Subject: Automatic machine for harness leads

We supply equipment to workshops that make small wire harnesses. They still cut, crimp, tin and plug leads by hand. We need one automatic machine that cuts and strips single wire, crimps a terminal on one end and pushes it into a connector housing, then twists and tins the other end. We'd take about 120 a year under a yearly contract. It should sell at a middle price.

Wire is AWG 18 to 32, from a drum beside the machine. Leads are 70 to 900 mm long, stripped up to 12 mm at the crimped end and 8 mm at the tinned end. We want 3,000 finished leads an hour. The solder is lead-free, at up to 350 °C, and its fumes must be drawn off.

Our customers own standard mini applicators: 135.8 mm shut height, 30 mm stroke, rated 2 t. They must fit and change quickly. Chained terminals come at 7 mm pitch on a 4 mm carrier, on reels 468 mm across and 20 mm wide. The first housing is ten-way, 27 mm wide, 8 mm deep and 6 mm high, play included. It comes loose, in bulk.

Everything but the wire drum must stand within 2.7 m of length, 1.1 m of depth and 2.3 m of height with its covers shut. It may weigh 500 kg, and two people must be able to roll it into place. Workshops have 220 V single phase, with 2.5 kW to spare, and air at 0.5 MPa.

Nobody should be able to reach running parts. Opening the main cover must stop the machine, and it needs an emergency stop.

You build machines in metal. Please plan without permanent moulds or stamping dies, and for a few fitters working at benches.

## Design

**What the brief fixes**

- 3,000 leads an hour leaves 3,600 / 3,000 = 1.2 s a lead.
- The worst load is the press at 2 t, or 19.6 kN.
- AWG 18 is the hardest wire to cut: 0.82 mm² x about 200 MPa = 165 N.
- Both ends of a 70 mm lead must be held within a few centimetres of the blades.

**Getting one wire to its stations**

1. **The wire goes to the press.** A press that moved to the wire would carry an estimated 60 kg and drag its terminal strip along. The traverse and feed head are estimated at 12 kg. They shift the wire 150 mm back to the press, crimp end A and return.

2. **End B goes the other way.** Twister, flux and solder stand 120, 200 and 300 mm in front of the wire line. Stations across the depth keep the cabinet 1,160 mm wide, which leaves floor length for the tray and the wire supply.

3. **One carriage holds both ends of the lead.** A gripper holds end B, and a chuck holds end A for insertion. A second carriage would let tinning and insertion overlap, but adds guides and a servo axis. I've drawn the cheaper one; it misses the output asked for, which stays open until the buyer answers.

4. **The wire supply is a separate tower.** Its driven capstan pulls from the drum, so the feed rollers don't have to jerk a heavy drum into motion.

**Cutting and stripping in one stroke**

5. **One screw closes both blade slides.** It has left- and right-hand threads of 5 mm lead, so the blades meet on the wire line. Two separate actuators would need matching.

6. **Three blades a side.** Spacers set the stripping blades 12 and 8 mm from the cutting blade. The cutting vees reach the wire 3 mm of travel before the stripping vees, so the cut is through first. The blades are hardened tool steel.

**Two tonnes without bending the deck**

7. **A cast C-frame closes the force on itself.** At 120 a year a sand-casting pattern pays; a welded frame would need stress relief and more machining. At the narrow part of the column, 19.6 kN x 110 mm over a section modulus of about 129,000 mm³ gives 17 MPa. Direct tension adds 3 MPa. The sum of 20 MPa is low beside the bending fatigue limit of grey iron GJL-200, about 90 MPa.

8. **Crank drive.** A 750 W servo through 15:1 gives 0.94 x 15 x 7.2 = 102 N m peak. That is 2 t at a lever of 102 / 19.6 = 5.2 mm, so full force exists only in the last 0.8 mm or so. The largest crimp expected, 8 kN, is available from about 6 mm above the bottom.
   - Journal of 35 mm in 42CrMo4, at the middle of its first bearing: 19.6 kN x 51 mm / 4,209 mm³ = 237 MPa. Half of that alternates, 119 MPa, against about 450 MPa for the quenched and tempered steel before notches.
   - Needle bearings: 19.6 x 120 / 69 = 34.1 kN and, by difference, 14.5 kN, still to be set against the maker's static and life ratings.
   - Bronze wrist bush: 19,600 / (20 x 20) = 49 MPa, over the 40 MPa or so usual for wrapped bronze in motion. An 8 kN crimp gives 20 MPa, but steady work at 2 t needs a bigger pin and bush.

9. **Applicator change.** Two M8 screws hold the applicator, two M4 screws free the tube that carries off spent carrier strip, and one M3 screw frees the terminal sensor. The supplied applicator has a dial of 15 notches on a 1.5 mm thread, so crimp height moves 0.1 mm a notch.

**Tinning by tipping the wire**

10. **The gripper swings 90°.** Its pivot is 110 mm above the deck and the wire end is 38 mm out, so the end dips to 72 mm. Cup and pot are full to 80 mm, which wets 8 mm. Lifting baths would move hot solder.

11. **Titanium pot.** Lead-free solder attacks steel over time. A 300 W cartridge heats the pot, a titanium blade skims the dross, and a 40 mm pipe leads to a filter fan.

**What the other servos have to do**

| Axis | Needs | Has, rated |
|---|---|---|
| Feed | straightener drag, to be measured | 2.54 N m / 20 mm = 127 N |
| Traverse | 12 kg x 20 m/s² = 240 N | 449 N, 16 mm lead |
| Strip pull | 5 kg x 10 m/s² = 50 N, plus stripping | 362 N, 10 mm lead |
| Cutter | 165 N | 1,436 / 2 = 718 N a side |
| Transfer | 6 kg x 10 m/s² = 60 N | 1.27 N m / 15.9 mm = 80 N |
| Insert | 30 N, limited in the drive | 90 N, 20 mm lead. The chuck clamps with 34 N, so its jaws need friction of 30 / (2 x 34) = 0.44: to be tested, and serrated if they slip |
| Index | 0.8 kg x 10 m/s² = 8 N, plus the nest's ball plunger | 362 N, 5 mm lead |
| Outfeed | a harness under 0.2 kg and its gripper | 80 N |
| Prefeeder | drum drag, to be measured | 0.64 N m / 35 mm = 18 N |

Moving masses and accelerations are estimates. Screw axes run in paired angular-contact bearings beside size 12 or 15 guides.

**A flat base within 500 kg**

12. **Aluminium deck, 1,025 x 849 x 20 mm.** It weighs about 47 kg before its openings. In steel it would weigh 137 kg and take the machine to 540 kg.

13. **Welded frame of 28 square tubes, 3 mm wall.** The wall is too thin to tap, so removable panels screw into rivet nuts and the deck into 12 mm pads. Six castors move the machine; on its four feet the wheels clear the floor by 2.5 mm.

**Making it at 120 a year**

- Covers: laser-cut and folded steel, 1.5 mm on the cabinet, with most inside bends at one sheet thickness.
- Windows: milled polycarbonate.
- Axis blocks and carriages: milled aluminium. Both sizes of screw axis use one block layout.
- Press body: sand-cast with 1.5° of draft outside, 3° in the side pockets and 3 mm of stock on milled faces.
- Shafts: turned.
- Punches, anvil and shear: milled, hardened and ground.
- Bought: servos, steppers, gearbox, ball screws, guides, belts, grippers, air cylinders, feeder drives, sensors and controls.

**Cables and air**

- The cabinet's drives, PLC and valves sit on one plate behind the front doors.
- Lines rise through four bushes in the deck. Lines to moving axes hang in free loops.
- The outfeed's air line has its own loop below its carriage.

**Assembly and service**

1. Weld and coat the frame with its grey skin; fit feet and castors.
2. Fit the floor, then the wired plate from the rear.
3. Build each screw axis on the bench. Press on its tail bearing before fitting the coupling and motor, so an anvil can back the screw.
4. Press each feed shaft into its first bearing with that inner ring backed. Drive both rings of the second together, so no press force crosses the balls.
5. Fill the deck on the bench, slide it in from the rear and drive seven M10 screws.
6. Add outfeed, fascia, trim, doors, right panel, tray, roof, reel and hood; close the rear panel last.
7. Stand the tower on the wire line.

The hood lifts 70° for daily work. Four doors open the cabinet below the deck.

**Check against the brief**

| Target | Verdict |
|---|---|
| 3,000 leads an hour | Missed with tinning and insertion: estimated at about 1,000, as the carriage's moves in the program's sequence add up to about 3.6 s a lead. That has no dwell in the solder; one second of it would leave 3,600 / 4.6 = 780. Transfer travel alone takes 0.6 s at 1 m/s. The feed head's own moves take about 2.4 s. Is 780 to 1,000 an hour enough, or does the buyer want a dearer machine with several carriages and feed heads, which would need more than 2.5 kW and might pass 500 kg? |
| AWG 18 to 32 | Missed. The rollers stop 0.5 mm apart, so thinner wire isn't gripped. The straightener's fixed rollers leave 2 x 6.2 - 10.6 = 1.8 mm, so thinner wire passes without being straightened. A 2 mm wire leaves the feed gears only 1.5 mm of tooth overlap, too little for steady meshing. The upper roller must idle without gears and close fully, and the straightener must adjust. With one roller driven, grip roughly halves: to be tested for feeding and for stripping end A |
| Strip 12 and 8 mm | Lengths met. End B's pull is limited to 2.25 N m / 60 mm = 37.5 N by the dip motor's hold, and perhaps to less by the gripper's 34 N clamping force; to be tested on tough insulation |
| Leads 70 to 900 mm | To be tested. Below 160 mm the chuck must let go during dipping |
| Applicator, 2 t | Met for 135.8 mm and 30 mm. The drive gives 19.6 kN near the bottom, but the wrist bush is too small for steady work at it. To be tested for changing time and for the customers' own applicator feet: the table has two M8 threads 72 mm apart |
| Terminals and reel | Met. Discs 20 mm apart would pinch the 20 mm reel, so they stand 21 mm apart |
| Loose housings | To be tested. The bowl's turning features are tuned by trial for each housing |
| Solder at 350 °C, fumes | 350 °C met: pot and scraper blade are titanium, as a PTFE blade would stand only about 260 °C, and the pot loses an estimated 0.0135 m² x 20 W/m²K x 330 K = 89 W of the heater's 300 W. Fume draw to be tested. The acetal flux cup rules out strongly acid flux |
| 2.7 x 1.1 x 2.3 m | Met: 2.42 x 0.97 x 2.05 m |
| 500 kg, rolled by two | 450 kg estimated; rolling to be tested |
| 220 V, 2.5 kW, 0.5 MPa | Voltage and air met. Power missed: with all the cabinet's estimated currents at once, 220 x 11 + 24 x 7 + 80 = 2,670 W, and the tower's 200 W motor comes on top. The PLC therefore staggers the cabinet's axes to hold it to 2,500 - 200 = 2,300 W, perhaps more slowly; to be tested. Losses in the 24 V supply and the tower's drive come on top, so the PLC's limit of 9.3 A must be lowered |
| Cover stops machine; emergency stop | Both cut the cabinet's drives and air through one contactor; stopping time to be tested. Missed for the tower, which has its own switch. The safety relay must also trip every servo drive's STO, the tower's too, and itself cut the 24 V to steppers and valves, in case the contactor welds |
| No reach to running parts | Missed. The 620 x 138 mm wire opening and the right panel's outfeed opening admit an arm, the tower's 176 x 107 mm wire openings admit a hand to the capstan, the outfeed runs in the open over the tray, and the four doors have no switch. Slotted plates that open for threading must close the wire openings, and a cover the outfeed, tray and panel opening; the plates, that cover and the doors need stop switches. An 85 mm gap below the hood would admit a hand, so the apron rises to 5 mm below it |
| 120 a year without permanent moulds or dies | Met for tooling; bench hours not costed |
| Middle price | Not costed |

One saving remains as a trade-off: tool-steel blades wear faster than carbide. The windows are polycarbonate, as acrylic is more brittle and could splinter beside the press.

Next, as the model that follows has none of these changes yet and all three hold up its release:

1. Draw the slotted plates, the outfeed's cover, the switches and the stop wiring, and time the stop.
2. Rework the wire feed and the wrist bush, then run the tests.
3. Get the buyer's answer on output.

design.py (build123d, millimetres) builds the pieces and their assembly, and ends with product, the parts list, where each made piece names the folder of its shop programs. Its other words: bodies: what moves as one, the first standing still; joins: how the copies of a body hold; joints: a tree, each at 0 in the pose drawn; stops: copies that meet at the end of a range; loops: pins that close a linkage; couples: gears, screws, belts and cables; followers: pushed along until they touch; springs: their two ends; cables: drawn only; order: each copy with the way it comes from, and how far; show: about six seconds of the product at work; yearly: how many are made in a year; spec: the ratings, loads, sizes and flows of such a product; drives: what moves each axis; tools: tool points with their payload. Part 1 of 6:

FILE: design.py
"""Cuts and strips wire, crimps end A and inserts it in a housing, twists and tins end B."""

import functools
import math
from dataclasses import dataclass, replace

from build123d import *


# ================================================================ main sizes
WIDTH, DEPTH, ROOF, SILL = 1160, 920, 1520, 115  # cabinet: x from its left wall, y from the column's face
LENGTH = 1650  # over the bin
SKIN = 1.5  # all covers
FACE = -22  # y of the doors, fascia and hood
DECK_TOP, DECK_T = 838, 20
BLADE_X, WIRE_Y = 520, 550  # where the blades meet the wire
WIRE_Z = 170  # the wire above the deck
WORK = Pos(BLADE_X, WIRE_Y, DECK_TOP)  # the stations are laid out from the point of the deck under the blades
PRESS_Y, TWIST_Y, FLUX_Y, SOLDER_Y = 150, -120, -200, -300  # stations, from the wire line
TRAVERSE, STRIP_PULL, CUT, STROKE = (-5, 155), (-25, 15), 15, 30  # travels
TRANSFER, B_PULL, DIP, INSERT, INDEX, OUTFEED = (SOLDER_Y, 2), 20, 90, 142, (-30, 30), 730  # travels
SHUT_HEIGHT = 135.8  # standard for mini applicators
HOOD_LIFT = 70

PITCH = {2.5: 0.45, 3: 0.5, 4: 0.7, 5: 0.8, 6: 1, 8: 1.25, 10: 1.5, 12: 1.75, 16: 2}  # ISO 261 coarse
CLEARANCE = {2.5: 2.9, 3: 3.4, 4: 4.5, 5: 5.5, 6: 6.6, 8: 9, 10: 11, 12: 13.5}  # ISO 273 medium
COUNTERBORE = {3: 6.5, 4: 8, 5: 10, 6: 11, 8: 15, 10: 18}
CAP_HEAD = {2.5: (4.5, 2), 3: (5.5, 2.5), 4: (7, 3), 5: (8.5, 4), 6: (10, 5), 8: (13, 6), 10: (16, 8), 12: (18, 10)}  # ISO 4762: head, key
BUTTON_HEAD = {3: (5.7, 2), 4: (7.6, 2.5), 5: (9.5, 3), 6: (10.5, 4)}  # ISO 7380: head, key
NUT = {4: (7, 3.2), 5: (8, 4.7), 6: (10, 5.2), 8: (13, 6.8)}  # ISO 4032: flats, height
RIVET_NUT = {4: 6, 5: 7, 6: 8}  # thread: the hole for it
LEAD_IN, BELT_SET = 0.5, 1.5  # BELT_SET: how far a motor or idler shifts each way to tighten its belt

ALU, ALU_SHEET, MILD, SHEET, STAINLESS = "aluminium 6061-T6", "aluminium 5052-H32", "mild steel S235", "steel DC01", "stainless steel 304"
C45, ALLOY, TOOL, BRONZE = "steel C45", "alloy steel 42CrMo4", "tool steel O1", "phosphor bronze"
GREY, WHITE, RED, BLACK, TOWER_GREY = "#6b6d73 paint", "#f4f5f4 paint", "#e01e2d paint", "#141518 paint", "#48494c paint"
SATIN, BLUED, ZINC, BRIGHT, SMOKED, DARK = "aluminium", "blackened steel", "zinc steel", "stainless steel", "#1c2027 plastic", "black plastic"

X, Y, Z = Vector(1, 0, 0), Vector(0, 1, 0), Vector(0, 0, 1)
ORIGIN, HERE = Vector(0, 0, 0), Location()
UPRIGHT = (Align.CENTER, Align.CENTER, Align.MIN)
CUT_AWAY = Mode.SUBTRACT


# ================================================================ features
def on(at, way, x=None):
    """The place at a point whose z axis points along way."""
    return Location(Plane(origin=at, z_dir=way, x_dir=x if x is not None else X if abs(way.X) < 0.9 else Y))


def spot(place, *point):
    return (place * Pos(*point)).position


def aim(place, way):
    return spot(place, way) - place.position


def both(half, middle=0):
    return (middle - half, middle + half)


def row(first, pitch, count):
    return [first + pitch * k for k in range(count)]


def grid(xs, ys, zs):
    xs, ys, zs = (v if isinstance(v, (list, tuple)) else [v] for v in (xs, ys, zs))
    return [Vector(x, y, z) for x in xs for y in ys for z in zs]


def block(x, y, z, mode=Mode.ADD):
    with Locations((min(x), min(y), min(z))):
        Box(abs(x[1] - x[0]), abs(y[1] - y[0]), abs(z[1] - z[0]), align=Align.MIN, mode=mode)


def rod(d, at, way, length, mode=Mode.ADD):
    with Locations(*(on(p, way) for p in (at if isinstance(at, list) else [at]))):
        Cylinder(d / 2, length, align=UPRIGHT, mode=mode)


def hole(d, at, way, depth):
    rod(d, at, way, depth, CUT_AWAY)


def seat(d, at, way, depth):
    """A bore with a lead-in chamfer."""
    hole(d, at, way, depth)
    with Locations(*(on(p, way) for p in (at if isinstance(at, list) else [at]))):
        Cone(d / 2 + LEAD_IN, d / 2, LEAD_IN, align=UPRIGHT, mode=CUT_AWAY)


def tapped(d, at, way, depth):
    """A blind thread with the drill's run-out under it."""
    hole(d, at, way, depth)
    hole(round(d - PITCH[d], 1), at, way, depth + 2 * PITCH[d])


def slot(d, at, way, depth, along, play):
    """A hole drawn out by play each way."""
    for p in at:
        with BuildSketch(Plane(p, along, way)) as sketch:
            SlotCenterToCenter(2 * play, d)
        extrude(sketch.sketch, depth, mode=CUT_AWAY)


def outline(corners, plane=Plane.XY):
    """A sketch through corners (u, v) or (u, v, radius)."""
    points, ends = [Vector(*c[:2]) for c in corners], []
    for k, p in enumerate(points):
        a, b = (points[k - 1] - p).normalized(), (points[(k + 1) % len(points)] - p).normalized()
        r, half = (corners[k][2] if len(corners[k]) > 2 else 0), math.radians(a.get_angle(b)) / 2
        ends.append((p + a * r / math.tan(half), p + (a + b).normalized() * (r / math.sin(half) - r), p + b * r / math.tan(half)) if r else (p, None, p))
    with BuildSketch(plane) as sketch:
        with BuildLine():
            for k, (start, middle, end) in enumerate(ends):
                if (ends[k - 1][2] - start).length > 1e-6:
                    Line(ends[k - 1][2], start)
                if middle is not None:
                    ThreePointArc(start, middle, end)
        make_face()
    return sketch.sketch


def rect(u, v, r=0):
    return [(u[0], v[0], r), (u[1], v[0], r), (u[1], v[1], r), (u[0], v[1], r)]


def mirrored(half):
    """An outline from its half at +u."""
    return [*half, *((-u, *rest) for u, *rest in reversed(half) if u)]


def slab(axis, span, *outlines, mode=Mode.ADD):
    """Outlines extruded along an axis. Their corners are (y, z) for X, (x, z) for Y and (x, y) for Z."""
    plane = Plane.YZ.offset(min(span)) if axis is X else Plane.XZ.offset(-min(span)) if axis is Y else Plane.XY.offset(min(span))
    extrude([outline(corners, plane).face() for corners in outlines], abs(span[1] - span[0]), dir=axis, mode=mode)


def window(axis, span, *outlines):
    slab(axis, span, *outlines, mode=CUT_AWAY)


def folded(axis, span, line, t=SKIN):
    """Sheet along a line, lying to its left. A bend's inside radius is t unless its corner gives one."""
    points, near, far = [Vector(*c[:2]) for c in line], [], []
    for k, p in enumerate(points):
        a = (p - points[k - 1] if k else points[1] - p).normalized()
        b = (points[k + 1] - p).normalized() if k < len(points) - 1 else a
        q, turn = p + Z.cross(a + b) * t / (1 + a.dot(b)), a.cross(b).Z
        r = line[k][2] if len(line[k]) > 2 else t
        near.append((p.X, p.Y, 0 if abs(turn) < 1e-6 else r + t * (turn > 0)))
        far.append((q.X, q.Y, 0 if abs(turn) < 1e-6 else r + t * (turn < 0)))
    slab(axis, span, near + far[::-1])


def turned(profile, mode=Mode.ADD):
    """A section of (diameter, z) corners revolved about z."""
    revolve(outline([(d / 2, *rest) for d, *rest in profile], Plane.XZ).face(), Axis.Z, mode=mode)


def stepped(z, steps, bore=0, c=LEAD_IN):
    """A shaft or sleeve from z up, of (diameter, length) steps, chamfered at both ends."""
    side = []
    for d, length in steps:
        side, z = side + [(d, z), (d, z + length)], z + length
    (d0, z0), (d1, z1) = side[0], side[-1]
    inside = [(bore + 2 * c, z1), (bore, z1 - c), (bore, z0 + c), (bore + 2 * c, z0)] if bore else [(0, z1), (0, z0)]
    turned([(d0 - 2 * c, z0), (d0, z0 + c), *side[1:-1], (d1, z1 - c), (d1 - 2 * c, z1), *inside])


def hexagon(flats, z, mode=Mode.ADD):
    slab(Z, z, [(flats / 3**0.5 * math.cos(a), flats / 3**0.5 * math.sin(a)) for a in row(0, math.pi / 3, 6)], mode=mode)


def thread(male, d, at, way, length, pitch=None):
    return {"male": male, "d": d, "pitch": pitch or PITCH[d], "from": Vector(at), "to": Vector(at) + way * length}


@dataclass(frozen=True)
class Screws:
    """Like screws. at: where each crosses the joint face; way: where they point; grip: what lies under the head."""

    d: float
    length: float
    grip: float
    way: Vector
    at: list
    head: str = "ISO4762"

    def moved(self, *places):
        return replace(self, way=aim(places[0], self.way), at=[spot(place, p) for place in places for p in self.at])

    def heads(self):
        return [p - self.way * self.grip for p in self.at]

    def clear(self, sunk=0, beyond=0):
        """Clearance holes, with counterbores of that depth."""
        hole(CLEARANCE[self.d], self.heads(), self.way, self.grip + beyond)
        if sunk:
            hole(COUNTERBORE[self.d], self.heads(), -self.way, sunk)

    def slots(self, along, play):
        slot(CLEARANCE[self.d], self.heads(), self.way, self.grip, along, play)

    def depth(self):
        return math.ceil(self.length - self.grip + 2 * PITCH[self.d])

    def tap(self, through=0):
        hole(self.d, self.at, self.way, through) if through else tapped(self.d, self.at, self.way, self.depth())

    def threads(self, depth=0):
        return [thread(False, self.d, p, self.way, depth or self.depth()) for p in self.at]


# ================================================================ the parts list and the order of assembly
PIECES, SHAPES, PLACES = {}, {}, {}
BODIES, JOINS, ORDER = {"frame": []}, [], []
JOINTS, STOPS, LOOPS, COUPLES, FOLLOWERS, SPRINGS, DRIVES, CABLES = [], [], [], [], [], [], [], []
BENCH = [ORDER]


def made(name, material, finish, **more):
    def listed(make):
        PIECES[name] = {"folder": make.__name__.removeprefix("make_"), "material": material, "finish": finish, **more}
        SHAPES[name] = functools.cache(make)
        return SHAPES[name]

    return listed


def buy(name, what, make, *sizes, **more):
    PIECES[name] = {"bought": what, **more}
    SHAPES[name] = functools.cache(lambda: make(*sizes))
    return name


def bought(name, what, **more):
    return lambda make: buy(name, what, make, **more) and make


def copy(name, place, body="frame"):
    PLACES.setdefault(name, []).append(place)
    BODIES.setdefault(body, []).append(f"{name}-{len(PLACES[name])}")
    return BODIES[body][-1]


def step(names, way, travel=80):
    """One step of assembly. way: where the pieces come from, or a list of moves from their place outward."""
    BENCH[-1].append({"put": list(names), **({"path": way} if isinstance(way, list) else {"from": way, "travel": travel})})
    return names


def put(name, place, way, body="frame", travel=80, **joins):
    """Puts one copy in, and joins it: press="Shaft-1", weld=[...]."""
    (new,) = step([copy(name, place, body)], way, travel)
    JOINS.extend([new, other, how] for how, others in joins.items() for other in ([others] if isinstance(others, str) else others))
    return new


def screw(screws, place=HERE, body="frame", path=None):
    """Screws and set screws on the press, the feeders and all that moves go in with medium threadlocker."""
    screws = screws.moved(place)
    name = f"{'Cap' if screws.head == 'ISO4762' else 'Button'} screw M{screws.d:g}x{screws.length:g}"
    buy(name, f"{screws.head} M{screws.d:g}x{screws.length:g}", socket_screw, screws.head, screws.d, screws.length)
    return step([copy(name, on(p, -screws.way), body) for p in screws.heads()], path or -screws.way, screws.length + 2)


def set_screw(d, length, tip, way, place, body="frame", travel=14):
    """A set screw that points along way, with its tip at that point."""
    name = buy(f"Set screw M{d}x{length}", f"ISO4026 M{d}x{length}", grub_screw, d, length)
    return put(name, place * on(Vector(tip) - way * length, -way), aim(place, -way), body, travel)


def nuts(d, at, way, place=HERE, body="frame"):
    name = buy(f"Nut M{d}", f"ISO4032 M{d}", hex_nut, d, *NUT[d])
    return step([copy(name, place * on(p, way), body) for p in at], aim(place, way), 20)


def rivet_nuts(spots, wall, host):
    """spots: (thread, point, way). host: gives the copy that a point lies on."""
    for way in (X, Y, Z, -X, -Y, -Z):
        names = []
        for d, p, _ in (s for s in spots if s[2].dot(way) > 0.9):
            name = buy(f"Rivet nut M{d} for {wall} mm", f"flush rivet nut M{d}", rivet_nut, d, wall, finish=ZINC, material="steel", set=True, threads=[thread(False, d, Z * wall, Z, 1.5 * d)])
            names.append(copy(name, on(p, way)))
            JOINS.append([names[-1], host(p + way), "stake"])
        if names:
            step(names, -way, 20)


def bench(name):
    """What follows is built aside, until mount()."""
    BENCH[-1].append({"group": name, "steps": []})
    BENCH.append(BENCH[-1][-1]["steps"])


def mount(way, travel=150):
    BENCH.pop()
    step(["@" + BENCH[-1][-1]["group"]], way, travel)


def joint(name, kind, base, at, axis, span=None, **more):
    """A joint moves the body of its own name."""
    JOINTS.append({"name": name, "type": kind, "on": base, "moves": name, "at": at, "axis": axis, **({"range": list(span)} if span else {}), **more})


def stop(name, at, a, b):
    STOPS.append({"joint": name, "at": at, "between": [a, b]})


def drive(name, by, rated, peak, speed, **more):
    DRIVES.append({"joint": name, "by": list(by), "rated": round(rated, 2), "peak": round(peak, 2), "speed": round(speed), **more})


def copies(name):
    return [place * SHAPES[name]() for place in PLACES[name]]


# ================================================================ standard parts
def socket_screw(standard, d, length):
    head, key = (CAP_HEAD if standard == "ISO4762" else BUTTON_HEAD)[d]
    high = d if standard == "ISO4762" else 0.55 * d
    crown = [(head, 0.9 * high), (0.9 * head, high)] if standard == "ISO4762" else [(head, 0.15 * high), (0.85 * head, 0.55 * high), (0.45 * head + 0.3, high)]
    with BuildPart() as part:
        turned([(0, -length), (0.77 * d, -length), (d, 0.12 * d - length), (d, 0), (head, 0), *crown, (0, high)])
        hexagon(key, (0.45 * high, high), CUT_AWAY)
    return part.part


def grub_screw(d, length):
    with BuildPart() as part:
        turned([(0, -length), (0.77 * d, -length), (d, 0.12 * d - length), (d, 0), (0, 0)])
        hexagon(d / 2, (-0.4 * min(d, length), 0), CUT_AWAY)
    return part.part


def hex_nut(d, flats, high):
    with BuildPart() as part:
        hexagon(flats, (0, high))
        hole(d, ORIGIN, Z, high)
    return part.part


def ring(bore, d, high, z=0):
    with BuildPart() as part:
        turned(rect((bore, d), (z, z + high)))
    return part.part


def rivet_nut(d, wall):
    """As it is once set: its head flush with z = 0, its bulge behind the wall."""
    body, long = RIVET_NUT[d], wall + 1.5 * d
    with BuildPart() as part:
        turned([(d + 0.4, 0), (body + 2 * LEAD_IN, 0), (body, LEAD_IN), (body, wall), (body + 0.6, wall), (body + 2, wall + 0.8), (body, wall + 1.6), (body, long), (d, long), (d, wall), (d + 0.4, wall)])
    return part.part


def race(bore, d, wide):
    with BuildPart() as part:
        stepped(0, [(d, wide)], bore, 0.3)
    return part.part


def dowel_pin(d, length):
    with BuildPart() as part:
        stepped(0, [(d, length)], c=d / 10)
    return part.part


def dowel(d, length):
    return buy(f"Dowel {d}x{length}", f"ISO2338 {d}x{length}", dowel_pin, d, length)


def shoulder_bolt(length, stud):
    with BuildPart() as part:
        stepped(-stud, [(6, stud), (7.97, length), (13, 5)])
        hexagon(4, (length + 2, length + 5), CUT_AWAY)
    return part.part


def shoulder_screw(length, stud=9):
    """The shoulder stands on z = 0."""
    return buy(f"Shoulder screw 8x{length:g}", f"shoulder screw 8 x {length:g}, M6", shoulder_bolt, length, stud, finish=BLUED, material="steel", threads=[thread(True, 6, ORIGIN, -Z, stud)])


BEARINGS = {"688": (8, 16, 5), "6000": (10, 26, 8), "608": (8, 22, 7), "6801": (12, 21, 5), "6900": (10, 22, 6), "7001": (12, 28, 8), "708": (8, 22, 7)}


def bearing(number, place, way, housing, base, rotor, shaft=None):
    """Presses a ball bearing into its housing, and gives its inner ring.

    shaft: one that is in already. A flat sleeve then drives both rings, while a stepped anvil backs the housing and the shaft's far end.
    """
    bore, d, wide = BEARINGS[number]
    middle, what = round(bore + 0.32 * (d - bore), 1), f"sealed angular-contact ball bearing {number}" if number[0] == "7" else f"BEARING {number}"
    outer = copy(buy(f"Bearing {number} outer", what, race, middle + 0.1, d + 0.01, wide, finish="chrome", material="steel"), place, base)  # the fits N7 and k5
    inner = copy(buy(f"Bearing {number} inner", what, race, bore - 0.008, middle, wide, finish="chrome", material="steel"), place, rotor)
    step([outer, inner], way, 3 * wide + (40 if shaft else 20))
    JOINS.append([outer, housing, "press"])
    if shaft:
        JOINS.append([inner, shaft, "press"])
    return inner


# Servo flanges 40, 60 and 80: pilot, pilot height, bolt circle, screw, flange thickness, shaft, shaft length
SERVO = {40: (30, 2.5, 46, 4, 5, 8, 25), 60: (50, 3, 70, 5, 7, 14, 30), 80: (70, 3, 90, 6, 8, 19, 35)}
# Motors: flange, length, rated and peak N m, grams
MOTORS = {"Servo 100 W": (40, 85, 0.32, 0.95, 500), "Servo 200 W": (60, 88, 0.64, 1.9, 900), "Servo 400 W": (60, 112, 1.27, 3.8, 1300),
          "Braked servo 400 W": (60, 146, 1.27, 3.8, 1750), "Braked servo 750 W": (80, 160, 2.39, 7.2, 3400)}
SERVO_RPM = 3000


def servo_screws(flange):
    _, _, circle, d, thick, _, _ = SERVO[flange]
    half = circle / 8**0.5
    return Screws(d, {40: 12, 60: 16, 80: 20}[flange], thick, Z, grid(both(half), both(half), 0))


def servo_stator(flange, length):
    pilot, high, circle, d, thick, shaft, _ = SERVO[flange]
    h, notch, cap = flange / 2, circle / 8**0.5 - CAP_HEAD[d][0] / 2 - 1, length - 24
    with BuildPart() as part:
        slab(Z, (-thick, 0), rect(both(h), both(h), 3))
        slab(Z, (-cap, -thick), mirrored([(notch, -h), (notch, -notch, 3), (h, -notch), (h, notch), (notch, notch, 3), (notch, h)]))
        rod(flange - 6, (0, 0, -length), Z, length - cap)  # encoder cap
        rod(pilot - 0.04, ORIGIN, Z, high)
        block(both(8), (h - 5, h + 10), (-cap + 4, -cap + 22))  # socket of the hybrid power and encoder plug
        hole(shaft + 0.1, (0, 0, 8 - length), Z, length)
        hole(0.5 * flange + 0.6, (0, 0, 10 - cap), Z, cap - 24)
        servo_screws(flange).clear()
    return part.part


def servo_rotor(flange, length):
    shaft, out = SERVO[flange][5:]
    with BuildPart() as part:
        stepped(9 - length, [(shaft, 26), (0.5 * flange, length - 50), (shaft, 15 + out)])
    return part.part


def servo(name, place, base, rotor):
    """Screws a servo on; its flange is z = 0 and its shaft points to +z. Gives stator and rotor."""
    flange, length, _, _, grams = MOTORS[name]
    what = f"AC servo motor 220 V {name.partition('ervo ')[2]}, flange {flange}, 17-bit encoder" + ", 24 V brake" * name.startswith("Braked")
    pair = [copy(buy(f"{name} stator", what, servo_stator, flange, length, finish=BLACK, material="aluminium", grams=0.75 * grams), place, base),
            copy(buy(f"{name} rotor", what, servo_rotor, flange, length, finish="steel", material="steel", grams=0.25 * grams), place, rotor)]
    step(pair, aim(place, -Z), 45)
    screw(servo_screws(flange), place, base)
    SOCKETS[rotor] = (base, spot(place, 0, flange / 2 + 10, 37 - length), aim(place, Y))
    return pair


SOCKETS = {}  # where each motor's plug sits: body, point, the way its cable leaves
STEPPER_LONG, STEPPER_NM, STEPPER_WALL = 48, 0.45, 5
STEPPER_SCREWS = Screws(3, 8, STEPPER_WALL, -Z, grid(both(15.5), both(15.5), 0))  # NEMA 17


@bought("Stepper stator", "stepper motor NEMA 17, 24 V 1.7 A", finish=BLACK, material="steel", grams=290, threads=STEPPER_SCREWS.threads(4.5))
def stepper_stator():
    with BuildPart() as part:
        slab(Z, (-STEPPER_LONG, 0), mirrored([(17, -21), (21, -17), (21, 17), (17, 21)]))
        rod(21.96, ORIGIN, Z, 2)
        block(both(8), (21, 26), (2 - STEPPER_LONG, 10 - STEPPER_LONG))  # socket
        hole(5.1, (0, 0, 3 - STEPPER_LONG), Z, STEPPER_LONG)
        hole(22.4, (0, 0, -39), Z, 30)
        STEPPER_SCREWS.tap(4.5)
    return part.part


@bought("Stepper rotor", "stepper motor NEMA 17, 24 V 1.7 A", finish="steel", material="steel", grams=80)
def stepper_rotor():
    with BuildPart() as part:
        stepped(4 - STEPPER_LONG, [(5, 6), (22, 28), (5, 34)])
    return part.part


def stepper(place, base, rotor):
    pair = step([copy("Stepper stator", place, base), copy("Stepper rotor", place, rotor)], aim(place, -Z), 45)
    screw(STEPPER_SCREWS, place, base)
    SOCKETS[rotor] = (base, spot(place, 0, 26, 6 - STEPPER_LONG), aim(place, Y))
    return pair


def stepper_slots(place, along):
    """The motor slides along these to tighten its belt."""
    slot(22.2, [place.position], aim(place, Z), STEPPER_WALL, along, BELT_SET)
    STEPPER_SCREWS.moved(place).slots(along, BELT_SET)


@dataclass(frozen=True)
class Guide:
    """A profile rail along x on z = 0, and its block."""

    name: str
    wide: float
    rail_high: float
    pitch: float
    screw: float
    sunk: float
    high: float
    block_wide: float
    long: float
    holes: float
    thread_depth: float

    def rail_screws(self, length, screw_length, riser=0):
        count = int((length - 10) // self.pitch) + 1
        return Screws(self.screw, screw_length, self.rail_high - self.sunk + riser, -Z, grid(row((length - (count - 1) * self.pitch) / 2, self.pitch, count), 0, -riser))

    def block_screws(self, length, grip):
        return Screws(self.screw, length, grip, -Z, grid(both(self.holes / 2), both(self.holes / 2), self.high))


HG15 = Guide("HGH15CA", 15, 15, 60, 4, 5, 28, 34, 61, 26, 5)
MG12 = Guide("MGN12H", 12, 8, 25, 3, 4, 13, 27, 45, 20, 3.5)


def guide_section(guide, play):
    w, h = guide.wide / 2 + play, guide.rail_high
    return mirrored([(w, -play), (w, 0.55 * h), (w - 1, 0.68 * h), (w, 0.81 * h), (w, h + play)])


def guide_rail(guide, length):
    with BuildPart() as part:
        slab(X, (0, length), guide_section(guide, 0))
        screws = guide.rail_screws(length, 0)
        screws.clear()
        hole(CAP_HEAD[guide.screw][0] + 0.5, screws.heads(), Z, guide.sunk)
    return part.part


def guide_block(guide):
    w, low = guide.block_wide / 2, 0.3 * guide.rail_high
    with BuildPart() as part:
        block(both(guide.long / 2 - 6), both(w), (low, guide.high))
        block(both(guide.long / 2), both(w - 0.3), (low, guide.high - 0.5))  # return caps and wipers
        window(X, both(guide.long), guide_section(guide, 0.03))
        guide.block_screws(0, 0).tap(guide.thread_depth)
    return part.part


def linear_guide(guide, length, place, base, blocks, screws, end=1):
    """Screws a rail down. blocks: (x along the rail, body), slid on from its far end, or its near one if end is -1. Gives the blocks."""
    what = f"linear guide {guide.name} on its rail"
    put(buy(f"Rail {guide.wide}x{length}", what, guide_rail, guide, length, finish="steel", material="steel"), place, aim(place, Z), base, 30)
    screw(screws, place, base)
    name = buy(f"Guide block {guide.wide}", what, guide_block, guide, finish="steel", material="steel", threads=guide.block_screws(0, 0).threads(guide.thread_depth))
    return [put(name, place * Pos(x, 0, 0), [aim(place, X) * (length * (end > 0) - x + end * (guide.long / 2 + 1)), aim(place, Z) * 30], body) for x, body in blocks[::end]]


BELTS = {"5M": (5, 9, 1.6, 16), "2GT": (2, 6, 0.8, 13)}  # tooth pitch, belt width, belt back, pulley width


def pitch_d(kind, teeth):
    return BELTS[kind][0] * teeth / math.pi


def timing_pulley(kind, teeth, bore, grub=0):
    d, (_, wide, back, over) = pitch_d(kind, teeth), BELTS[kind]
    rim, hub, w = d + 2 * back + 1, min(d - 2, bore + 14), wide / 2 + 0.5
    with BuildPart() as part:
        turned([(bore, -over / 2), (hub, -over / 2), (hub, -w - 1), (rim, -w - 1), (rim, -w), (d, -w), (d, w), (rim, w), (rim, w + 1), (hub, w + 1), (hub, over / 2), (bore, over / 2)])
        if grub:
            hole(grub, ORIGIN, X, d / 2)
    return part.part


def pulley(kind, teeth, bore, place, way, body):
    """A pulley with its set screw, which lies along the place's x."""
    grub, long = (4, 6) if kind == "5M" else (3, 3)
    name = buy(f"Pulley {kind} {teeth}T bore {bore}", f"timing pulley {kind}, {teeth} teeth, bore {bore}", timing_pulley, kind, teeth, bore, grub,
               finish=SATIN, material="aluminium", threads=[thread(False, grub, (bore / 2, 0, 0), X, (pitch_d(kind, teeth) - bore) / 2)])
    new = put(name, place, way, body, 30)
    set_screw(grub, long, (bore / 2, 0, 0), -X, place, body, pitch_d(kind, teeth) / 2)
    return new


def timing_belt(kind, first, second, apart):
    _, wide, back, _ = BELTS[kind]
    with BuildPart() as part:
        with BuildSketch():
            for grow, mode in ((back, Mode.ADD), (0, CUT_AWAY)):
                a, b = pitch_d(kind, first) / 2 + grow, pitch_d(kind, second) / 2 + grow
                s = (a - b) / apart
                c = math.sqrt(1 - s * s)
                with BuildLine():
                    ThreePointArc((a * s, a * c), (-a, 0), (a * s, -a * c))
                    Line((a * s, -a * c), (apart + b * s, -b * c))
                    ThreePointArc((apart + b * s, -b * c), (apart + b, 0), (apart + b * s, b * c))
                    Line((apart + b * s, b * c), (a * s, a * c))
                make_face(mode=mode)
        extrude(amount=wide / 2, both=True)
    return part.part


def belt(name, kind, first, second, apart, place, body="frame"):
    """Lays a belt on two pulleys: the first at the origin, the second along x."""
    buy(name, f"toothed belt {kind}, {BELTS[kind][1]} wide", timing_belt, kind, first, second, apart, finish="black rubber", material="rubber")
    BENCH[-1].append({"put": [new := copy(name, place, body)], "in_place": "wound"})
    return new


# Parallel air gripper, bore 16: z along the fingers, which open along x
GRIP_BODY, GRIP_THICK, GRIP_POINT, GRIP_STROKE, FINGER_X = 42, 24, 78, 3, (10, 15)
GRIP_END_HOLES = Screws(4, 0, 0, Z, grid(both(11), 0, 0))
GRIP_SIDE_HOLES = Screws(4, 0, 0, Y, grid(both(12), -GRIP_THICK / 2, 18))
JAW_SCREWS = Screws(3, 8, 4, -X, grid(FINGER_X[1], 0, (56, 63)))
GRIPPER = "parallel gripper air cylinder, bore 16, rack and pinion, 0.5 MPa"


@bought("Gripper body", GRIPPER, finish=SATIN, material="aluminium", grams=95, threads=GRIP_END_HOLES.threads(8) + GRIP_SIDE_HOLES.threads(8))
def gripper_body():
    with BuildPart() as part:
        slab(Z, (0, GRIP_BODY), rect(both(16), both(GRIP_THICK / 2), 2))
        block(both(19), both(8), (GRIP_BODY, 50))
        block(both(FINGER_X[1]), both(6.05), (42.95, 47.05), CUT_AWAY)
        block(both(FINGER_X[1]), both(4.05), (47, 50), CUT_AWAY)
        GRIP_END_HOLES.tap(8)
        GRIP_SIDE_HOLES.tap(8)
    return part.part


@bought("Gripper finger", GRIPPER, finish="steel", material="steel", grams=10, threads=JAW_SCREWS.threads(5))
def gripper_finger():
    with BuildPart() as part:
        block(FINGER_X, both(4), (43, 67))
        block((FINGER_X[0] - 3, FINGER_X[1]), both(6), (43, 47))
        block((-0.9, FINGER_X[0]), (0.2, 6), (43, 47))  # rack
        JAW_SCREWS.tap(5)
    return part.part


JAW_X, JAW_CRANK = (FINGER_X[1], FINGER_X[1] + JAW_SCREWS.grip), (11, 15)
JAW = [(JAW_X[0], 52), (JAW_X[1], 52), (JAW_X[1], 74), (8, GRIP_POINT + 5), (GRIP_STROKE, GRIP_POINT + 5), (GRIP_STROKE, 71), (JAW_X[0], 71, 3)]


@made("Gripper jaw", C45, BLUED)
def make_gripper_jaw():
    with BuildPart() as part:
        slab(Y, both(4), JAW)
        JAW_SCREWS.clear()
    return part.part


def cranked_jaw(side):
    """Grips close to the blades, and so leaves the chuck room on a 45 mm lead. Its narrow edge sinks into the insulation."""
    with BuildPart() as part:
        slab(Y, [side * y for y in JAW_CRANK], JAW)
        block(JAW_X, (-side * 4, side * JAW_CRANK[0]), (52, 68))
        JAW_SCREWS.clear()
    return part.part


@made("Rear cranked jaw", C45, BLUED)
def make_rear_cranked_jaw():
    return cranked_jaw(1)


@made("Front cranked jaw", C45, BLUED)
def make_front_cranked_jaw():
    return cranked_jaw(-1)


def gripper(name, place, base, pieces=("Gripper jaw", "Gripper jaw")):
    """Builds a gripper on the bench; the caller mounts it."""
    bench(name)
    sides = [(name, place), (name + " mate", place * Rot(0, 0, 180))]
    case, fingers = copy("Gripper body", place, base), [copy("Gripper finger", at, body) for body, at in sides]
    step([case, *fingers], aim(place, Z))
    jaws = []
    for (body, at), finger, piece in zip(sides, fingers, pieces):
        jaws.append(put(piece, at, aim(at, X), body, 20))
        screw(JAW_SCREWS, at, body)
        joint(body, "slide", base, spot(at, 0, 0, 45), aim(at, -X), (0, GRIP_STROKE))
        stop(body, 0, finger, case)
    stop(name, GRIP_STROKE, *jaws)
    COUPLES.append({"follows": sides[1][0], "drive": name, "ratio": 1, "between": fingers[::-1], "unit": True})
    drive(name, (case, fingers[0]), 34, 45, 100)
    SOCKETS[name] = (base, spot(place, 0, GRIP_THICK / 2, 10), aim(place, Y))


# Compact air cylinder, bore 16: its rod comes out along z, its tapped side is +y
CYL_HALF, CYL_LONG, CYL_STROKE, CYL_ROD = 14.5, 32, 5, 8
CYL_HOLES = Screws(4, 0, 0, -Y, grid(both(10), CYL_HALF, -CYL_LONG / 2))
CYLINDER = "compact air cylinder, bore 16, stroke 5, 0.5 MPa"


@bought("Cylinder barrel", CYLINDER, finish=SATIN, material="aluminium", grams=50, threads=CYL_HOLES.threads(7))
def cylinder_barrel():
    with BuildPart() as part:
        slab(Z, (-CYL_LONG, 0), rect(both(CYL_HALF), both(CYL_HALF), 2))
        hole(16, (0, 0, -22), Z, 6 + CYL_STROKE)
        hole(6.06, ORIGIN, -Z, 12)
        CYL_HOLES.tap(7)
    return part.part


@bought("Cylinder rod", CYLINDER, finish="chrome", material="steel", grams=12, threads=[thread(False, 3, (0, 0, CYL_ROD), -Z, 7)])
def cylinder_rod():
    with BuildPart() as part:
        stepped(-22, [(15.94, 6), (6, 16 + CYL_ROD)], c=0.3)
        hole(3, (0, 0, CYL_ROD), -Z, 7)
    return part.part


def cylinder(name, place, way):
    pair = step([copy("Cylinder barrel", place), copy("Cylinder rod", place, name)], way, 40)
    joint(name, "slide", "frame", place.position, aim(place, Z), (0, CYL_STROKE))
    stop(name, 0, *pair)
    stop(name, CYL_STROKE, *pair)
    drive(name, pair, 85, 100, 200)
    SOCKETS[name] = ("frame", spot(place, 0, 0, -CYL_LONG), aim(place, -Z))


SENSOR_SCREW = Screws(3, 12, 7, -Z, [ORIGIN])


@bought("Sensor", "flat photoelectric sensor 24 V, NPN, diffuse, 5 to 50 mm", finish="#e0a020 plastic", material="PBT", grams=15)
def flat_sensor():
    with BuildPart() as part:
        slab(Z, (0, 7), rect((-5, 22), both(6), 1.5))
        SENSOR_SCREW.clear()
    return part.part


def sensor(name, place, body="frame"):
    put("Sensor", place, aim(place, Z), body, 20)
    screw(SENSOR_SCREW, place, body)
    SOCKETS[name + " sensor"] = (body, spot(place, -5, 0, 4), aim(place, -X))


BUFFER_D, BUFFER_HIGH = 16, 20
BUFFER_SCREW = Screws(5, 25, 15, -Z, [ORIGIN])


@bought("Rail buffer", "urethane stop 16 x 20 with a steel sleeve", finish="#d9a21b plastic", material="polyurethane")
def rail_buffer():
    with BuildPart() as part:
        rod(BUFFER_D, ORIGIN, Z, BUFFER_HIGH)
        BUFFER_SCREW.clear(5)
    return part.part


# ================================================================ ball screw axes, in two sizes
@dataclass(frozen=True)
class Kit:
    """z runs along the screw from the motor's flange; the blocks stand on y = -half."""

    d: int
    flange: int
    half: int
    long: int  # of the drive block
    chamber: int
    pair: str  # the fixed bearings
    tail: str  # the floating bearing
    stub: int
    coupling: tuple  # diameter, length
    lock: tuple  # flats, height
    nut: tuple  # body, body length, flange, flats, flange thickness, bolt circle
    end_long: int
    feet: Screws
    retainer_screws: Screws
    end_feet: Screws
    nut_screws: Screws

    @property
    def start(self):
        """Where the nut's travel begins."""
        return self.long + RETAINER_T + BUMPER_T


RETAINER_T, BUMPER_T, COUPLING_Z = 4, 10, 15
BIG = Kit(16, 60, 32, 76, 36, "7001", "6000", 10, (30, 35), (17, 8), (28, 34, 48, 40, 10, 38), 16,
          Screws(6, 60, 50, -Y, grid(both(25), -32, (24, 56))), Screws(4, 12, RETAINER_T, -Z, grid(both(22), both(22), 76)),
          Screws(5, 50, 41, -Y, grid(both(20), -32, 8)), Screws(5, 20, 10, Z, grid(both(13.4), both(13.4), 0)))
SMALL = Kit(12, 40, 22, 62, 26, "708", "608", 6, (20, 25), (13, 6), (22, 30, 42, 30, 8, 32), 12,
            Screws(4, 50, 44, -Y, grid(both(17.5), -22, (20, 44))), Screws(3, 10, RETAINER_T, -Z, grid(both(17), both(17), 62)),
            Screws(4, 45, 38, -Y, grid(both(16), -22, 6)), Screws(4, 16, 8, Z, grid(both(11.3), both(11.3), 0)))


def home_sensor(kit):
    return on((kit.half, 0, kit.long - 6), X, Z)


def drive_block(kit):
    _, outer, wide = BEARINGS[kit.pair]
    with BuildPart() as part:
        slab(Z, (0, kit.long), rect(both(kit.half), both(kit.half), 1))
        seat(SERVO[kit.flange][0], ORIGIN, Z, 4)
        hole(kit.chamber, ORIGIN, Z, kit.long - 2 * wide - 3)
        hole(outer - 3, ORIGIN, Z, kit.long)
        seat(outer, (0, 0, kit.long), -Z, 2 * wide)
        hole(kit.d + 4, (0, kit.half, SERVO[kit.flange][6] + 2.5), -Y, kit.half)  # reaches the coupling's screws
        servo_screws(kit.flange).tap()
        kit.retainer_screws.tap()
        SENSOR_SCREW.moved(home_sensor(kit)).tap()
        kit.feet.clear(2 * kit.half - kit.feet.grip)
    return part.part


def retainer(kit):
    with BuildPart() as part:
        slab(Z, (kit.long, kit.long + RETAINER_T), rect(both(kit.half - 1), both(kit.half - 1), 3))
        hole(kit.d + 4, (0, 0, kit.long), Z, RETAINER_T)
        kit.retainer_screws.clear()
    return part.part


def end_block(kit):
    _, outer, wide = BEARINGS[kit.tail]
    top = outer / 2 + 5
    with BuildPart() as part:
        slab(Z, (0, kit.end_long), rect(both(kit.end_feet.at[1].X + kit.end_feet.d + 2), (-kit.half, top), 1))
        hole(kit.d + 4, ORIGIN, Z, kit.end_long)
        seat(outer, (0, 0, kit.end_long), -Z, wide)
        kit.end_feet.clear(kit.half + top - kit.end_feet.grip)
    return part.part


@made("Drive block 16", ALU, SATIN)
def make_drive_block_16():
    return drive_block(BIG)


@made("Drive block 12", ALU, SATIN)
def make_drive_block_12():
    return drive_block(SMALL)


@made("Retainer 16", MILD, BLUED)
def make_retainer_16():
    return retainer(BIG)


@made("Retainer 12", MILD, BLUED)
def make_retainer_12():
    return retainer(SMALL)


@made("End block 16", ALU, SATIN)
def make_end_block_16():
    return end_block(BIG)


@made("End block 12", ALU, SATIN)
def make_end_block_12():
    return end_block(SMALL)


def nut_seat(kit, place, long):
    """Bore and tapped holes for a ball nut whose flange lies on z = 0 of that place."""
    seat(kit.nut[0], place.position, aim(place, Z), long)
    kit.nut_screws.moved(place).tap()


NUT_BLOCK_LONG, NUT_BLOCK_TOP = 34, 34
NUT_BLOCK_HOLES = Screws(5, 16, 6, -Y, grid(both(20), NUT_BLOCK_TOP, both(9, NUT_BLOCK_LONG / 2)))


@made("Nut block", ALU, SATIN)
def make_nut_block():
    with BuildPart() as part:
        slab(Z, (0, NUT_BLOCK_LONG), rect(both(26), (-21, NUT_BLOCK_TOP), 1))
        nut_seat(BIG, HERE, NUT_BLOCK_LONG)
        NUT_BLOCK_HOLES.tap()
    return part.part


def ball_screw(kit, end):
    (bore, _, wide), (tail, _, _) = BEARINGS[kit.pair], BEARINGS[kit.tail]
    first, shoulder = SERVO[kit.flange][6] + 5, COUPLING_Z + kit.coupling[1]
    last = end + kit.end_long - BEARINGS[kit.tail][2]
    with BuildPart() as part:
        stepped(first, [(kit.stub, shoulder - first), (bore, kit.long - shoulder), (kit.d, last - kit.long), (tail, end + kit.end_long - last)])
    return part.part


def ball_nut(kit):
    body, long, flange, flats, thick, _ = kit.nut
    with BuildPart() as part:
        turned([(kit.d + 0.06, -thick), (flange, -thick), (flange, 0), (body - 0.03, 0), (body - 0.03, long), (kit.d + 0.06, long)])
        block(both(flange), both(flats / 2), (-thick, long), Mode.INTERSECT)
        kit.nut_screws.clear()
    return part.part


def jaw_coupling(kit):
    (d, long), (shaft, out) = kit.coupling, SERVO[kit.flange][5:]
    a, b, c = COUPLING_Z, out + 2, COUPLING_Z + long
    with BuildPart() as part:
        turned([(shaft, a), (d, a), (d, b - 2), (d - 2, b - 2), (d - 2, b + 3), (d, b + 3), (d, c), (kit.stub, c), (kit.stub, b), (shaft, b)])
        hole(kit.d // 4, [Vector(0, 0, tip.Z) for tip in coupling_tips(kit)], Y, d / 2)
    return part.part


def coupling_tips(kit):
    shaft, out = SERVO[kit.flange][5:]
    return [Vector(0, shaft / 2, out - 3), Vector(0, kit.stub / 2, out + 8)]


def screw_axis(name, kit, motor, lead, place, base, end, carriers, between=0):
    """Builds an axis on the bench. end: z of the end block. carriers: (body, piece, its place, its nut's place in the kit). between: z of the bumper between two of them."""
    rotor, (bore, _, wide), out = name + " rotor", BEARINGS[kit.pair], aim(place, Z)
    what = f"ball screw {kit.d} x {lead} with its nuts" + ", left- and right-hand" * (len(carriers) > 1)
    bumper = buy(f"Bumper {kit.d}", f"urethane bumper ring {kit.d + 2} x {kit.d + 10} x {BUMPER_T}", ring, kit.d + 2, kit.d + 10, BUMPER_T, finish="#d9a21b plastic", material="polyurethane")
    shoulder, lock_z = COUPLING_Z + kit.coupling[1], kit.long - 2 * wide
    bench(name)
    housing = put(f"Drive block {kit.d}", place, out, base)
    races = [bearing(kit.pair, place * Pos(0, 0, lock_z + k * wide), out, housing, base, rotor) for k in range(2)]
    cover = put(f"Retainer {kit.d}", place, out, base)
    screw(kit.retainer_screws, place, base)
    first = put(bumper, place * Pos(0, 0, kit.long + RETAINER_T), out, base, glue=cover)
    bench(name + " screw")
    spindle = put(buy(f"{name.capitalize()} screw", what, ball_screw, kit, end, finish="steel", material="steel", threads=[thread(True, bore, (0, 0, shoulder), Z, lock_z - shoulder + 1, 1)]), place, out, rotor)
    nut_name = buy(f"Ball nut {kit.d}x{lead}" + " twin" * (len(carriers) > 1), what, ball_nut, kit, finish="steel", material="steel")
    runners, slides = [], []
    for body, piece, piece_at, at in carriers:
        way = aim(place * at, -Z)
        if slides:
            slides.append(put(bumper, place * Pos(0, 0, between), way, carriers[0][0], end, glue=slides[0]))
        slides.append(put(piece, piece_at, way, body, end))
        runners.append(put(nut_name, place * at, way, body, end))
        screw(kit.nut_screws, place * at, body)
    mount(out, kit.start)
    JOINS.extend([inner, spindle, "press"] for inner in races)
    lock = buy(f"Lock nut M{bore}", f"bearing lock nut M{bore} x 1", hex_nut, bore, *kit.lock, finish=BLUED, material="steel", threads=[thread(False, bore, ORIGIN, Z, kit.lock[1], 1)])
    put(lock, place * Pos(0, 0, lock_z - kit.lock[1]), -out, rotor)
    bench(name + " tail")
    tail = put(f"End block {kit.d}", place * Pos(0, 0, end), out, base)
    inner = bearing(kit.tail, place * Pos(0, 0, end + kit.end_long - BEARINGS[kit.tail][2]), out, tail, base, rotor)
    last = put(bumper, place * Pos(0, 0, end - BUMPER_T), -out, base, glue=tail)
    mount(out, 40)  # pressed by the inner ring, while an anvil backs the screw's stub through the empty coupling chamber
    JOINS.append([inner, spindle, "press"])
    put(buy(f"Coupling {kit.coupling[0]}", f"jaw coupling {kit.coupling[0]} x {kit.coupling[1]}", jaw_coupling, kit, finish=SATIN, material="aluminium",
            threads=[thread(False, kit.d // 4, tip, Y, kit.coupling[0] / 2 - tip.Y) for tip in coupling_tips(kit)]), place, -out, rotor)
    pair = servo(motor, place, base, rotor)
    for tip in coupling_tips(kit):
        set_screw(kit.d // 4, kit.d // 4 + 2, tip, -Y, place, rotor, kit.half)
    sensor(name, place * home_sensor(kit), base)
    joint(rotor, "hinge", base, place.position, out)
    rated, peak = (2000 * math.pi * 0.9 * torque / lead for torque in MOTORS[motor][2:4])
    drive(name, pair, rated, peak, lead * SERVO_RPM / 60, brake=motor.startswith("Braked"))
    return spindle, runners, slides, first, last


def plain_axis(name, kit, motor, lead, place, base, span, sign, piece, long, turn=HERE):
    """A screw axis with one nut, built on the bench. sign: 1 if the joint runs along the screw's z."""
    back, ahead = (-span[0], span[1]) if sign > 0 else (span[1], -span[0])
    at = Pos(0, 0, kit.start + kit.nut[4] + back) * turn
    spindle, (nut,), _, first, last = screw_axis(name, kit, motor, lead, place, base, axis_end(kit, span, long), [(name, piece, place * at, at)])
    joint(name, "slide", base, (place * at).position, aim(place, Z) * sign, span)
    stop(name, -back * sign, nut, first)
    stop(name, ahead * sign, nut, last)
    COUPLES.append({"follows": name + " rotor", "drive": name, "ratio": -sign * 360 / lead, "between": [spindle, nut], "unit": True})


def axis_end(kit, span, long):
    return kit.start + kit.nut[4] + span[1] - span[0] + long + BUMPER_T


def axis_feet(kit, place, end):
    return [kit.feet.moved(place), kit.end_feet.moved(place * Pos(0, 0, end))]


DECK_TAPS, DECK_BOLTS = [], []  # screws into the deck from above, and through it from below, in WORK


def to_deck(*groups):
    for screws in groups:
        (DECK_TAPS if screws.way.Z < 0 else DECK_BOLTS).append(screws)
        screw(screws, WORK)


# ================================================================ the welded frame but for its bottom rail
TUBE, POST, WALL = 50, 40, 3  # square tubes of the base and of the hood frame
FRAME_X, FRAME_Y = (SKIN + TUBE / 2, WIDTH - SKIN - TUBE / 2), (SKIN + TUBE / 2, DEPTH - SKIN - TUBE / 2)  # middles of the base's outer tubes
PAD_T = 12
FRAME_TOP = DECK_TOP - DECK_T - PAD_T
LOW_RAIL, HIGH_RAIL, ROOF_RAIL = SILL + TUBE / 2, FRAME_TOP - TUBE / 2, ROOF - SKIN - POST / 2
LEG_Z, POST_Z = (SILL + TUBE, FRAME_TOP - TUBE), (FRAME_TOP, ROOF - SKIN - POST)
TRIM_X, TRIM_FACE, TRIM_TOP, DOOR_Z = (292, 350), -30, 1540, (152, 769)
POST_X0, POST_X1, POST_X2 = SKIN + POST / 2, TRIM_X[1] - POST / 2, WIDTH - SKIN - POST / 2
POST_Y0, POST_Y1, POST_Y2 = 42, 355, DEPTH - SKIN - POST / 2
DECK_RAILS, CASTOR_RAIL, HINGE_RAIL_Y = (330, 900), 670, 220
REEL_X, REEL_Y, REEL_Z, REEL_POLE_X = 512, 690, 1810, 445
FEET = grid((55, WIDTH - 55), FRAME_Y, SILL)
CASTORS = [(Vector(x, y, SILL), turn) for x, front, turn in ((FRAME_X[0], 150, 90), (CASTOR_RAIL, 95, 0), (FRAME_X[1], 150, 90)) for y in (front, DEPTH - 130)]
DECK_SCREWS = Screws(10, 20, 9, -Z, grid(DECK_RAILS, (100, 340), DECK_TOP - DECK_T) + grid(row(130, 475, 3), FRAME_Y[1], DECK_TOP - DECK_T))
DOOR_T, DOOR_GAP, PIVOT_IN, PIVOT_DEEP, PIVOT_GAP = 20, 4, 13, 10, 2
SIDE_OPENING = (FRAME_Y[0] + TUBE / 2, FRAME_Y[1] - TUBE / 2)
FRONT_PIVOTS, SIDE_PIVOTS = (TRIM_X[1] + DOOR_GAP + PIVOT_IN, WIDTH - PIVOT_IN), (SIDE_OPENING[0] + DOOR_GAP + PIVOT_IN, SIDE_OPENING[1] - DOOR_GAP - PIVOT_IN)
CATCH_SCREWS = Screws(4, 25, 18, Z, grid(both(10), 35, 0))
FRONT_CATCHES = [Pos(x, FACE + SKIN, LEG_Z[1]) for x in both(45, sum(FRONT_PIVOTS) / 2)]
SIDE_CATCHES = [Pos(SKIN, y, LEG_Z[1]) * Rot(0, 0, -90) for y in both(45, DEPTH / 2)]
PANEL_Z = (230, 690, 870, 1420)  # heights of the screws of the rear and right panels


def cover_screws(way, at, d=5):
    return Screws(d, 10, SKIN, way, at, "ISO7380")


FLOOR_SCREWS = cover_screws(-Z, grid(both(400, WIDTH / 2) + (WIDTH / 2,), (FRAME_Y[0] + 10, FRAME_Y[1] - 10), LEG_Z[0]))
REAR_SCREWS = cover_screws(-Y, grid(FRAME_X, DEPTH - SKIN, PANEL_Z[:2]) + grid((POST_X0, POST_X2), DEPTH - SKIN, PANEL_Z[2:]))
RIGHT_SCREWS = cover_screws(-X, grid(WIDTH - SKIN, FRAME_Y, PANEL_Z[:2]) + grid(WIDTH - SKIN, (POST_Y1, POST_Y2), PANEL_Z[2:]) + grid(WIDTH - SKIN, POST_Y0, (1200, 1420)))
ROOF_SCREWS = cover_screws(-Z, grid((385, 735, 1085), (HINGE_RAIL_Y, POST_Y2), ROOF - SKIN))
HOOD_HINGES = [Pos(x, 199, 1542) for x in (500, 1010)]
HINGE_SCREWS = Screws(5, 30, 20 + SKIN, -Z, grid(both(15), HINGE_RAIL_Y - 199, ROOF - SKIN - 1542))
REEL_FOOT_SCREWS = Screws(6, 20, 8 + SKIN, -Z, grid(both(28, REEL_POLE_X), REEL_Y, ROOF - SKIN))
TRAY_END_T = 5
TRAY_SCREWS = Screws(6, 16, TRAY_END_T + SKIN, -X, grid(WIDTH - SKIN, row(75, 100, 3), HIGH_RAIL + 14))
PLATE_Y, PLATE_T = 300, 4
PLATE_TOP_SCREWS = Screws(6, 16, PLATE_T, Z, grid(DECK_RAILS, PLATE_Y + 22, LEG_Z[1]))
PLATE_FOOT_SCREWS = Screws(6, 16, PLATE_T + SKIN, -Z, grid(both(12, CASTOR_RAIL), PLATE_Y + 22, LEG_Z[0]))
STRUT_FOOT_Z, HOOD_Z = 1107, (1020, 1538)
HOOD_BUFFER, HOOD_SWITCH = Vector(WIDTH - 14, POST_Y0 - POST / 2, 1031), on((POST_X2 - POST / 2, POST_Y0, 1040), -X, -Y)
SWITCH_SCREWS = Screws(4, 20, 12, -Z, grid(both(7), 0, 0))
STRUT_POSTS = {"left strut": (TRIM_X[1], 1), "right strut": (POST_X2 - POST / 2, -1)}
TUBES = {}  # name: side, axis, length, the places of its copies


def threads_for(*groups):
    return [(screws.d, p, screws.way) for screws in groups for p in screws.at]


# A tube's wall is too thin to tap: each thread in it is a rivet nut
FRAME_NUTS = [*threads_for(FLOOR_SCREWS, REAR_SCREWS, RIGHT_SCREWS, ROOF_SCREWS, REEL_FOOT_SCREWS, TRAY_SCREWS, PLATE_TOP_SCREWS, PLATE_FOOT_SCREWS, HINGE_SCREWS.moved(*HOOD_HINGES),
                           CATCH_SCREWS.moved(*FRONT_CATCHES), CATCH_SCREWS.moved(*SIDE_CATCHES), SWITCH_SCREWS.moved(HOOD_SWITCH)),
              *((6, p, way) for z, way in zip(LEG_Z, (-Z, Z)) for p in grid(PIVOT_DEEP, SIDE_PIVOTS, z)),
              *((6, Vector(x, POST_Y0, STRUT_FOOT_Z), X * -side) for x, side in STRUT_POSTS.values()), (6, HOOD_BUFFER, Y)]


def frame_tube(name, holes=()):
    """Has the holes for the rivet nuts on its first copy. holes: others, as (diameter, point, way)."""
    side, axis, length, (place, *_) = TUBES[name]
    with BuildPart() as part:
        slab(axis, (0, length), rect(both(side / 2), both(side / 2), 1.5 * WALL))
        window(axis, (0, length), rect(both(side / 2 - WALL), both(side / 2 - WALL), 0.5 * WALL))
        for d, at, way in (*holes, *((RIVET_NUT[d], p, way) for d, p, way in FRAME_NUTS)):
            p = spot(place.inverse(), at)
            if 0 < p.dot(axis) < length and max(map(abs, p - axis * p.dot(axis))) < side / 2 + 0.01:
                seat(d, p, aim(place.inverse(), way), WALL + 1)
    return part.part


def tube(name, side, axis, span, *places):
    TUBES[name] = (side, axis, span[1] - span[0], [place * Pos(axis * span[0]) for place in places])
    return made(name, MILD, GREY)


LONG, ACROSS, BAY = (SKIN, WIDTH - SKIN), SIDE_OPENING, (TRIM_X[1], POST_X2 - POST / 2)
ROOF_SIDE = (POST_Y0 - POST / 2, POST_Y2 - POST / 2)
CLOCKWISE, ANTICLOCKWISE = Rot(0, 0, -90), Rot(0, 0, 90)


@tube("Bottom rail", TUBE, X, LONG, Pos(0, FRAME_Y[0], LOW_RAIL), Pos(WIDTH, FRAME_Y[1], LOW_RAIL) * Rot(0, 0, 180))
def make_bottom_rail():
    return frame_tube("Bottom rail", [(18, p, Z) for p in FEET])

@tube("Door sill", TUBE, Y, ACROSS, Pos(FRAME_X[0], 0, LOW_RAIL))
def make_door_sill():
    return frame_tube("Door sill")


@tube("Castor rail", TUBE, Y, ACROSS, Pos(CASTOR_RAIL, 0, LOW_RAIL))
def make_castor_rail():
    return frame_tube("Castor rail")


@tube("Right sill", TUBE, Y, ACROSS, Pos(FRAME_X[1], 0, LOW_RAIL))
def make_right_sill():
    return frame_tube("Right sill")


@tube("Leg", TUBE, Z, LEG_Z, Pos(FRAME_X[0], FRAME_Y[0], 0), Pos(TRIM_X[1] + TUBE / 2, FRAME_Y[0], 0))
def make_leg():
    return frame_tube("Leg")


@tube("Panel leg", TUBE, Z, LEG_Z, Pos(FRAME_X[1], FRAME_Y[1], 0), Pos(FRAME_X[0], FRAME_Y[1], 0) * ANTICLOCKWISE, Pos(FRAME_X[1], FRAME_Y[0], 0) * CLOCKWISE)
def make_panel_leg():
    return frame_tube("Panel leg")


@tube("Front rail", TUBE, X, LONG, Pos(0, FRAME_Y[0], HIGH_RAIL))
def make_front_rail():
    return frame_tube("Front rail")


@tube("Rear rail", TUBE, X, LONG, Pos(0, FRAME_Y[1], HIGH_RAIL))
def make_rear_rail():
    return frame_tube("Rear rail")


@tube("Door lintel", TUBE, Y, ACROSS, Pos(FRAME_X[0], 0, HIGH_RAIL))
def make_door_lintel():
    return frame_tube("Door lintel")


@tube("Deck rail", TUBE, Y, ACROSS, *(Pos(x, 0, HIGH_RAIL) for x in DECK_RAILS))
def make_deck_rail():
    return frame_tube("Deck rail")


@tube("Tray rail", TUBE, Y, ACROSS, Pos(FRAME_X[1], 0, HIGH_RAIL))
def make_tray_rail():
    return frame_tube("Tray rail")


@tube("Column post", POST, Z, POST_Z, Pos(POST_X1, POST_Y0, 0), Pos(POST_X0, POST_Y0, 0))
def make_column_post():
    return frame_tube("Column post")


@tube("Panel post", POST, Z, POST_Z, Pos(POST_X2, POST_Y2, 0), Pos(POST_X0, POST_Y2, 0) * ANTICLOCKWISE, Pos(POST_X2, POST_Y1, 0))
def make_panel_post():
    return frame_tube("Panel post")


@tube("Rear roof rail", POST, X, LONG, Pos(0, POST_Y2, ROOF_RAIL))
def make_rear_roof_rail():
    return frame_tube("Rear roof rail")


@tube("Side roof rail", POST, Y, ROOF_SIDE, *(Pos(x, 0, ROOF_RAIL) for x in (POST_X0, POST_X1, POST_X2)))
def make_side_roof_rail():
    return frame_tube("Side roof rail")


@tube("Hinge rail", POST, X, BAY, Pos(0, HINGE_RAIL_Y, ROOF_RAIL))
def make_hinge_rail():
    return frame_tube("Hinge rail")


@tube("Reel rail", POST, X, BAY, Pos(0, REEL_Y, ROOF_RAIL))
def make_reel_rail():
    return frame_tube("Reel rail")


@tube("Hanging post", POST, Z, (HOOD_Z[0], POST_Z[1]), Pos(POST_X2, POST_Y0, 0))
def make_hanging_post():
    return frame_tube("Hanging post")


def pad(d):
    with BuildPart() as part:
        slab(Z, (0, PAD_T), rect(both(18), both(18), 3))
        hole(d, ORIGIN, Z, PAD_T)
    return part.part


@made("Deck pad", MILD, GREY)
def make_deck_pad():
    return pad(10)


@made("Castor pad", MILD, GREY)
def make_castor_pad():
    return pad(12)


@made("Foot pad", MILD, GREY)
def make_foot_pad():
    return pad(16)


LUG_T = 8


@made("Door lug", MILD, GREY)
def make_door_lug():
    back = SKIN - FACE - PIVOT_DEEP
    with BuildPart() as part:
        slab(Z, (0, LUG_T), [(-8, -8, 6), (8, -8, 6), (8, back), (-8, back)])
        hole(6, ORIGIN, Z, LUG_T)
    return part.part


# ================================================================ the grey skin, welded to the frame
BROW = 22  # radius of the column's top edge
SIDE_WINDOW, WIRE_OPENING, BAND_Z = ((250, 868), (1112, 1437)), ((255, 875), (902, 1040)), (763, 805)
SCREEN, SCREEN_SIZE = Vector(155, 0, 1177), (180, 140)
SCREEN_SCREWS = Screws(3, 6, SKIN, -Y, [SCREEN + p for p in grid(both(83), 0, both(62))])
BUTTONS = grid(row(SCREEN.X - 55, 55, 3), 0, 1078)
TRIM_TABS = [on((TRIM_X[0] + 8, 0, z), -Y) for z in (220, 700, 1350)] + [on((TRIM_X[0] + 8, y, ROOF), Z) for y in (150, 800)]
TRIM_SCREW = Screws(4, 8, SKIN, Z, [ORIGIN], "ISO7380")


@made("Column panel", SHEET, GREY)
def make_column_panel():
    with BuildPart() as part:
        folded(X, (SKIN, TRIM_X[1]), [(DEPTH, ROOF), (0, ROOF, BROW - SKIN), (0, SILL)])
        window(Y, (0, SKIN), rect(both(76, SCREEN.X), both(61, SCREEN.Z), 2))
        hole(22.4, BUTTONS, Y, SKIN)
        SCREEN_SCREWS.clear()
        for place in TRIM_TABS:
            TRIM_SCREW.moved(place).clear()
    return part.part


@made("Left panel", SHEET, GREY)
def make_left_panel():
    with BuildPart() as part:
        slab(X, (0, SKIN), [(0, SILL), (DEPTH, SILL), (DEPTH, ROOF), (0, ROOF, BROW)])
        window(X, (0, SKIN), rect(*SIDE_WINDOW, 12), rect(*WIRE_OPENING, 4), rect(SIDE_OPENING, LEG_Z, 1))
    return part.part


@bought("Levelling foot", "levelling foot M16 x 110, base 80", finish=BLUED, material="steel", grams=420, threads=[thread(True, 16, (0, 0, 35), Z, 100)])
def levelling_foot():
    with BuildPart() as part:
        turned([(0, 0), (80, 0), (80, 6), (70, 11), (28, 19), (24, 30), (16, 30), (16, 135), (0, 135)])
    return part.part


CASTOR, CASTOR_WHEEL, CASTOR_TRAIL, CASTOR_AXLE = "swivel castor 75 with brake and M12 stem", 75, 30, 40


@bought("Castor fork", CASTOR, finish=BLUED, material="steel", grams=380, threads=[thread(True, 12, (0, 0, SILL - PAD_T), Z, 11)])
def castor_fork():
    top = SILL - PAD_T
    with BuildPart() as part:
        stepped(top - 18, [(54, 12), (44, 6), (12, 11)])
        for y in ((15, 18), (-18, -15)):
            slab(Y, y, [(-20, top - 17), (20, top - 17), (CASTOR_TRAIL + 14, CASTOR_AXLE - 10, 9), (CASTOR_TRAIL - 12, CASTOR_AXLE - 10, 9), (-20, 62, 10)])
        rod(10, (CASTOR_TRAIL, -21, CASTOR_AXLE), Y, 42)
        slab(Y, both(16), [(-14, top - 17), (-24, top - 17), (-34, 30), (-30, 8), (-16, 8), (-14, 30)])  # brake pedal
    return part.part
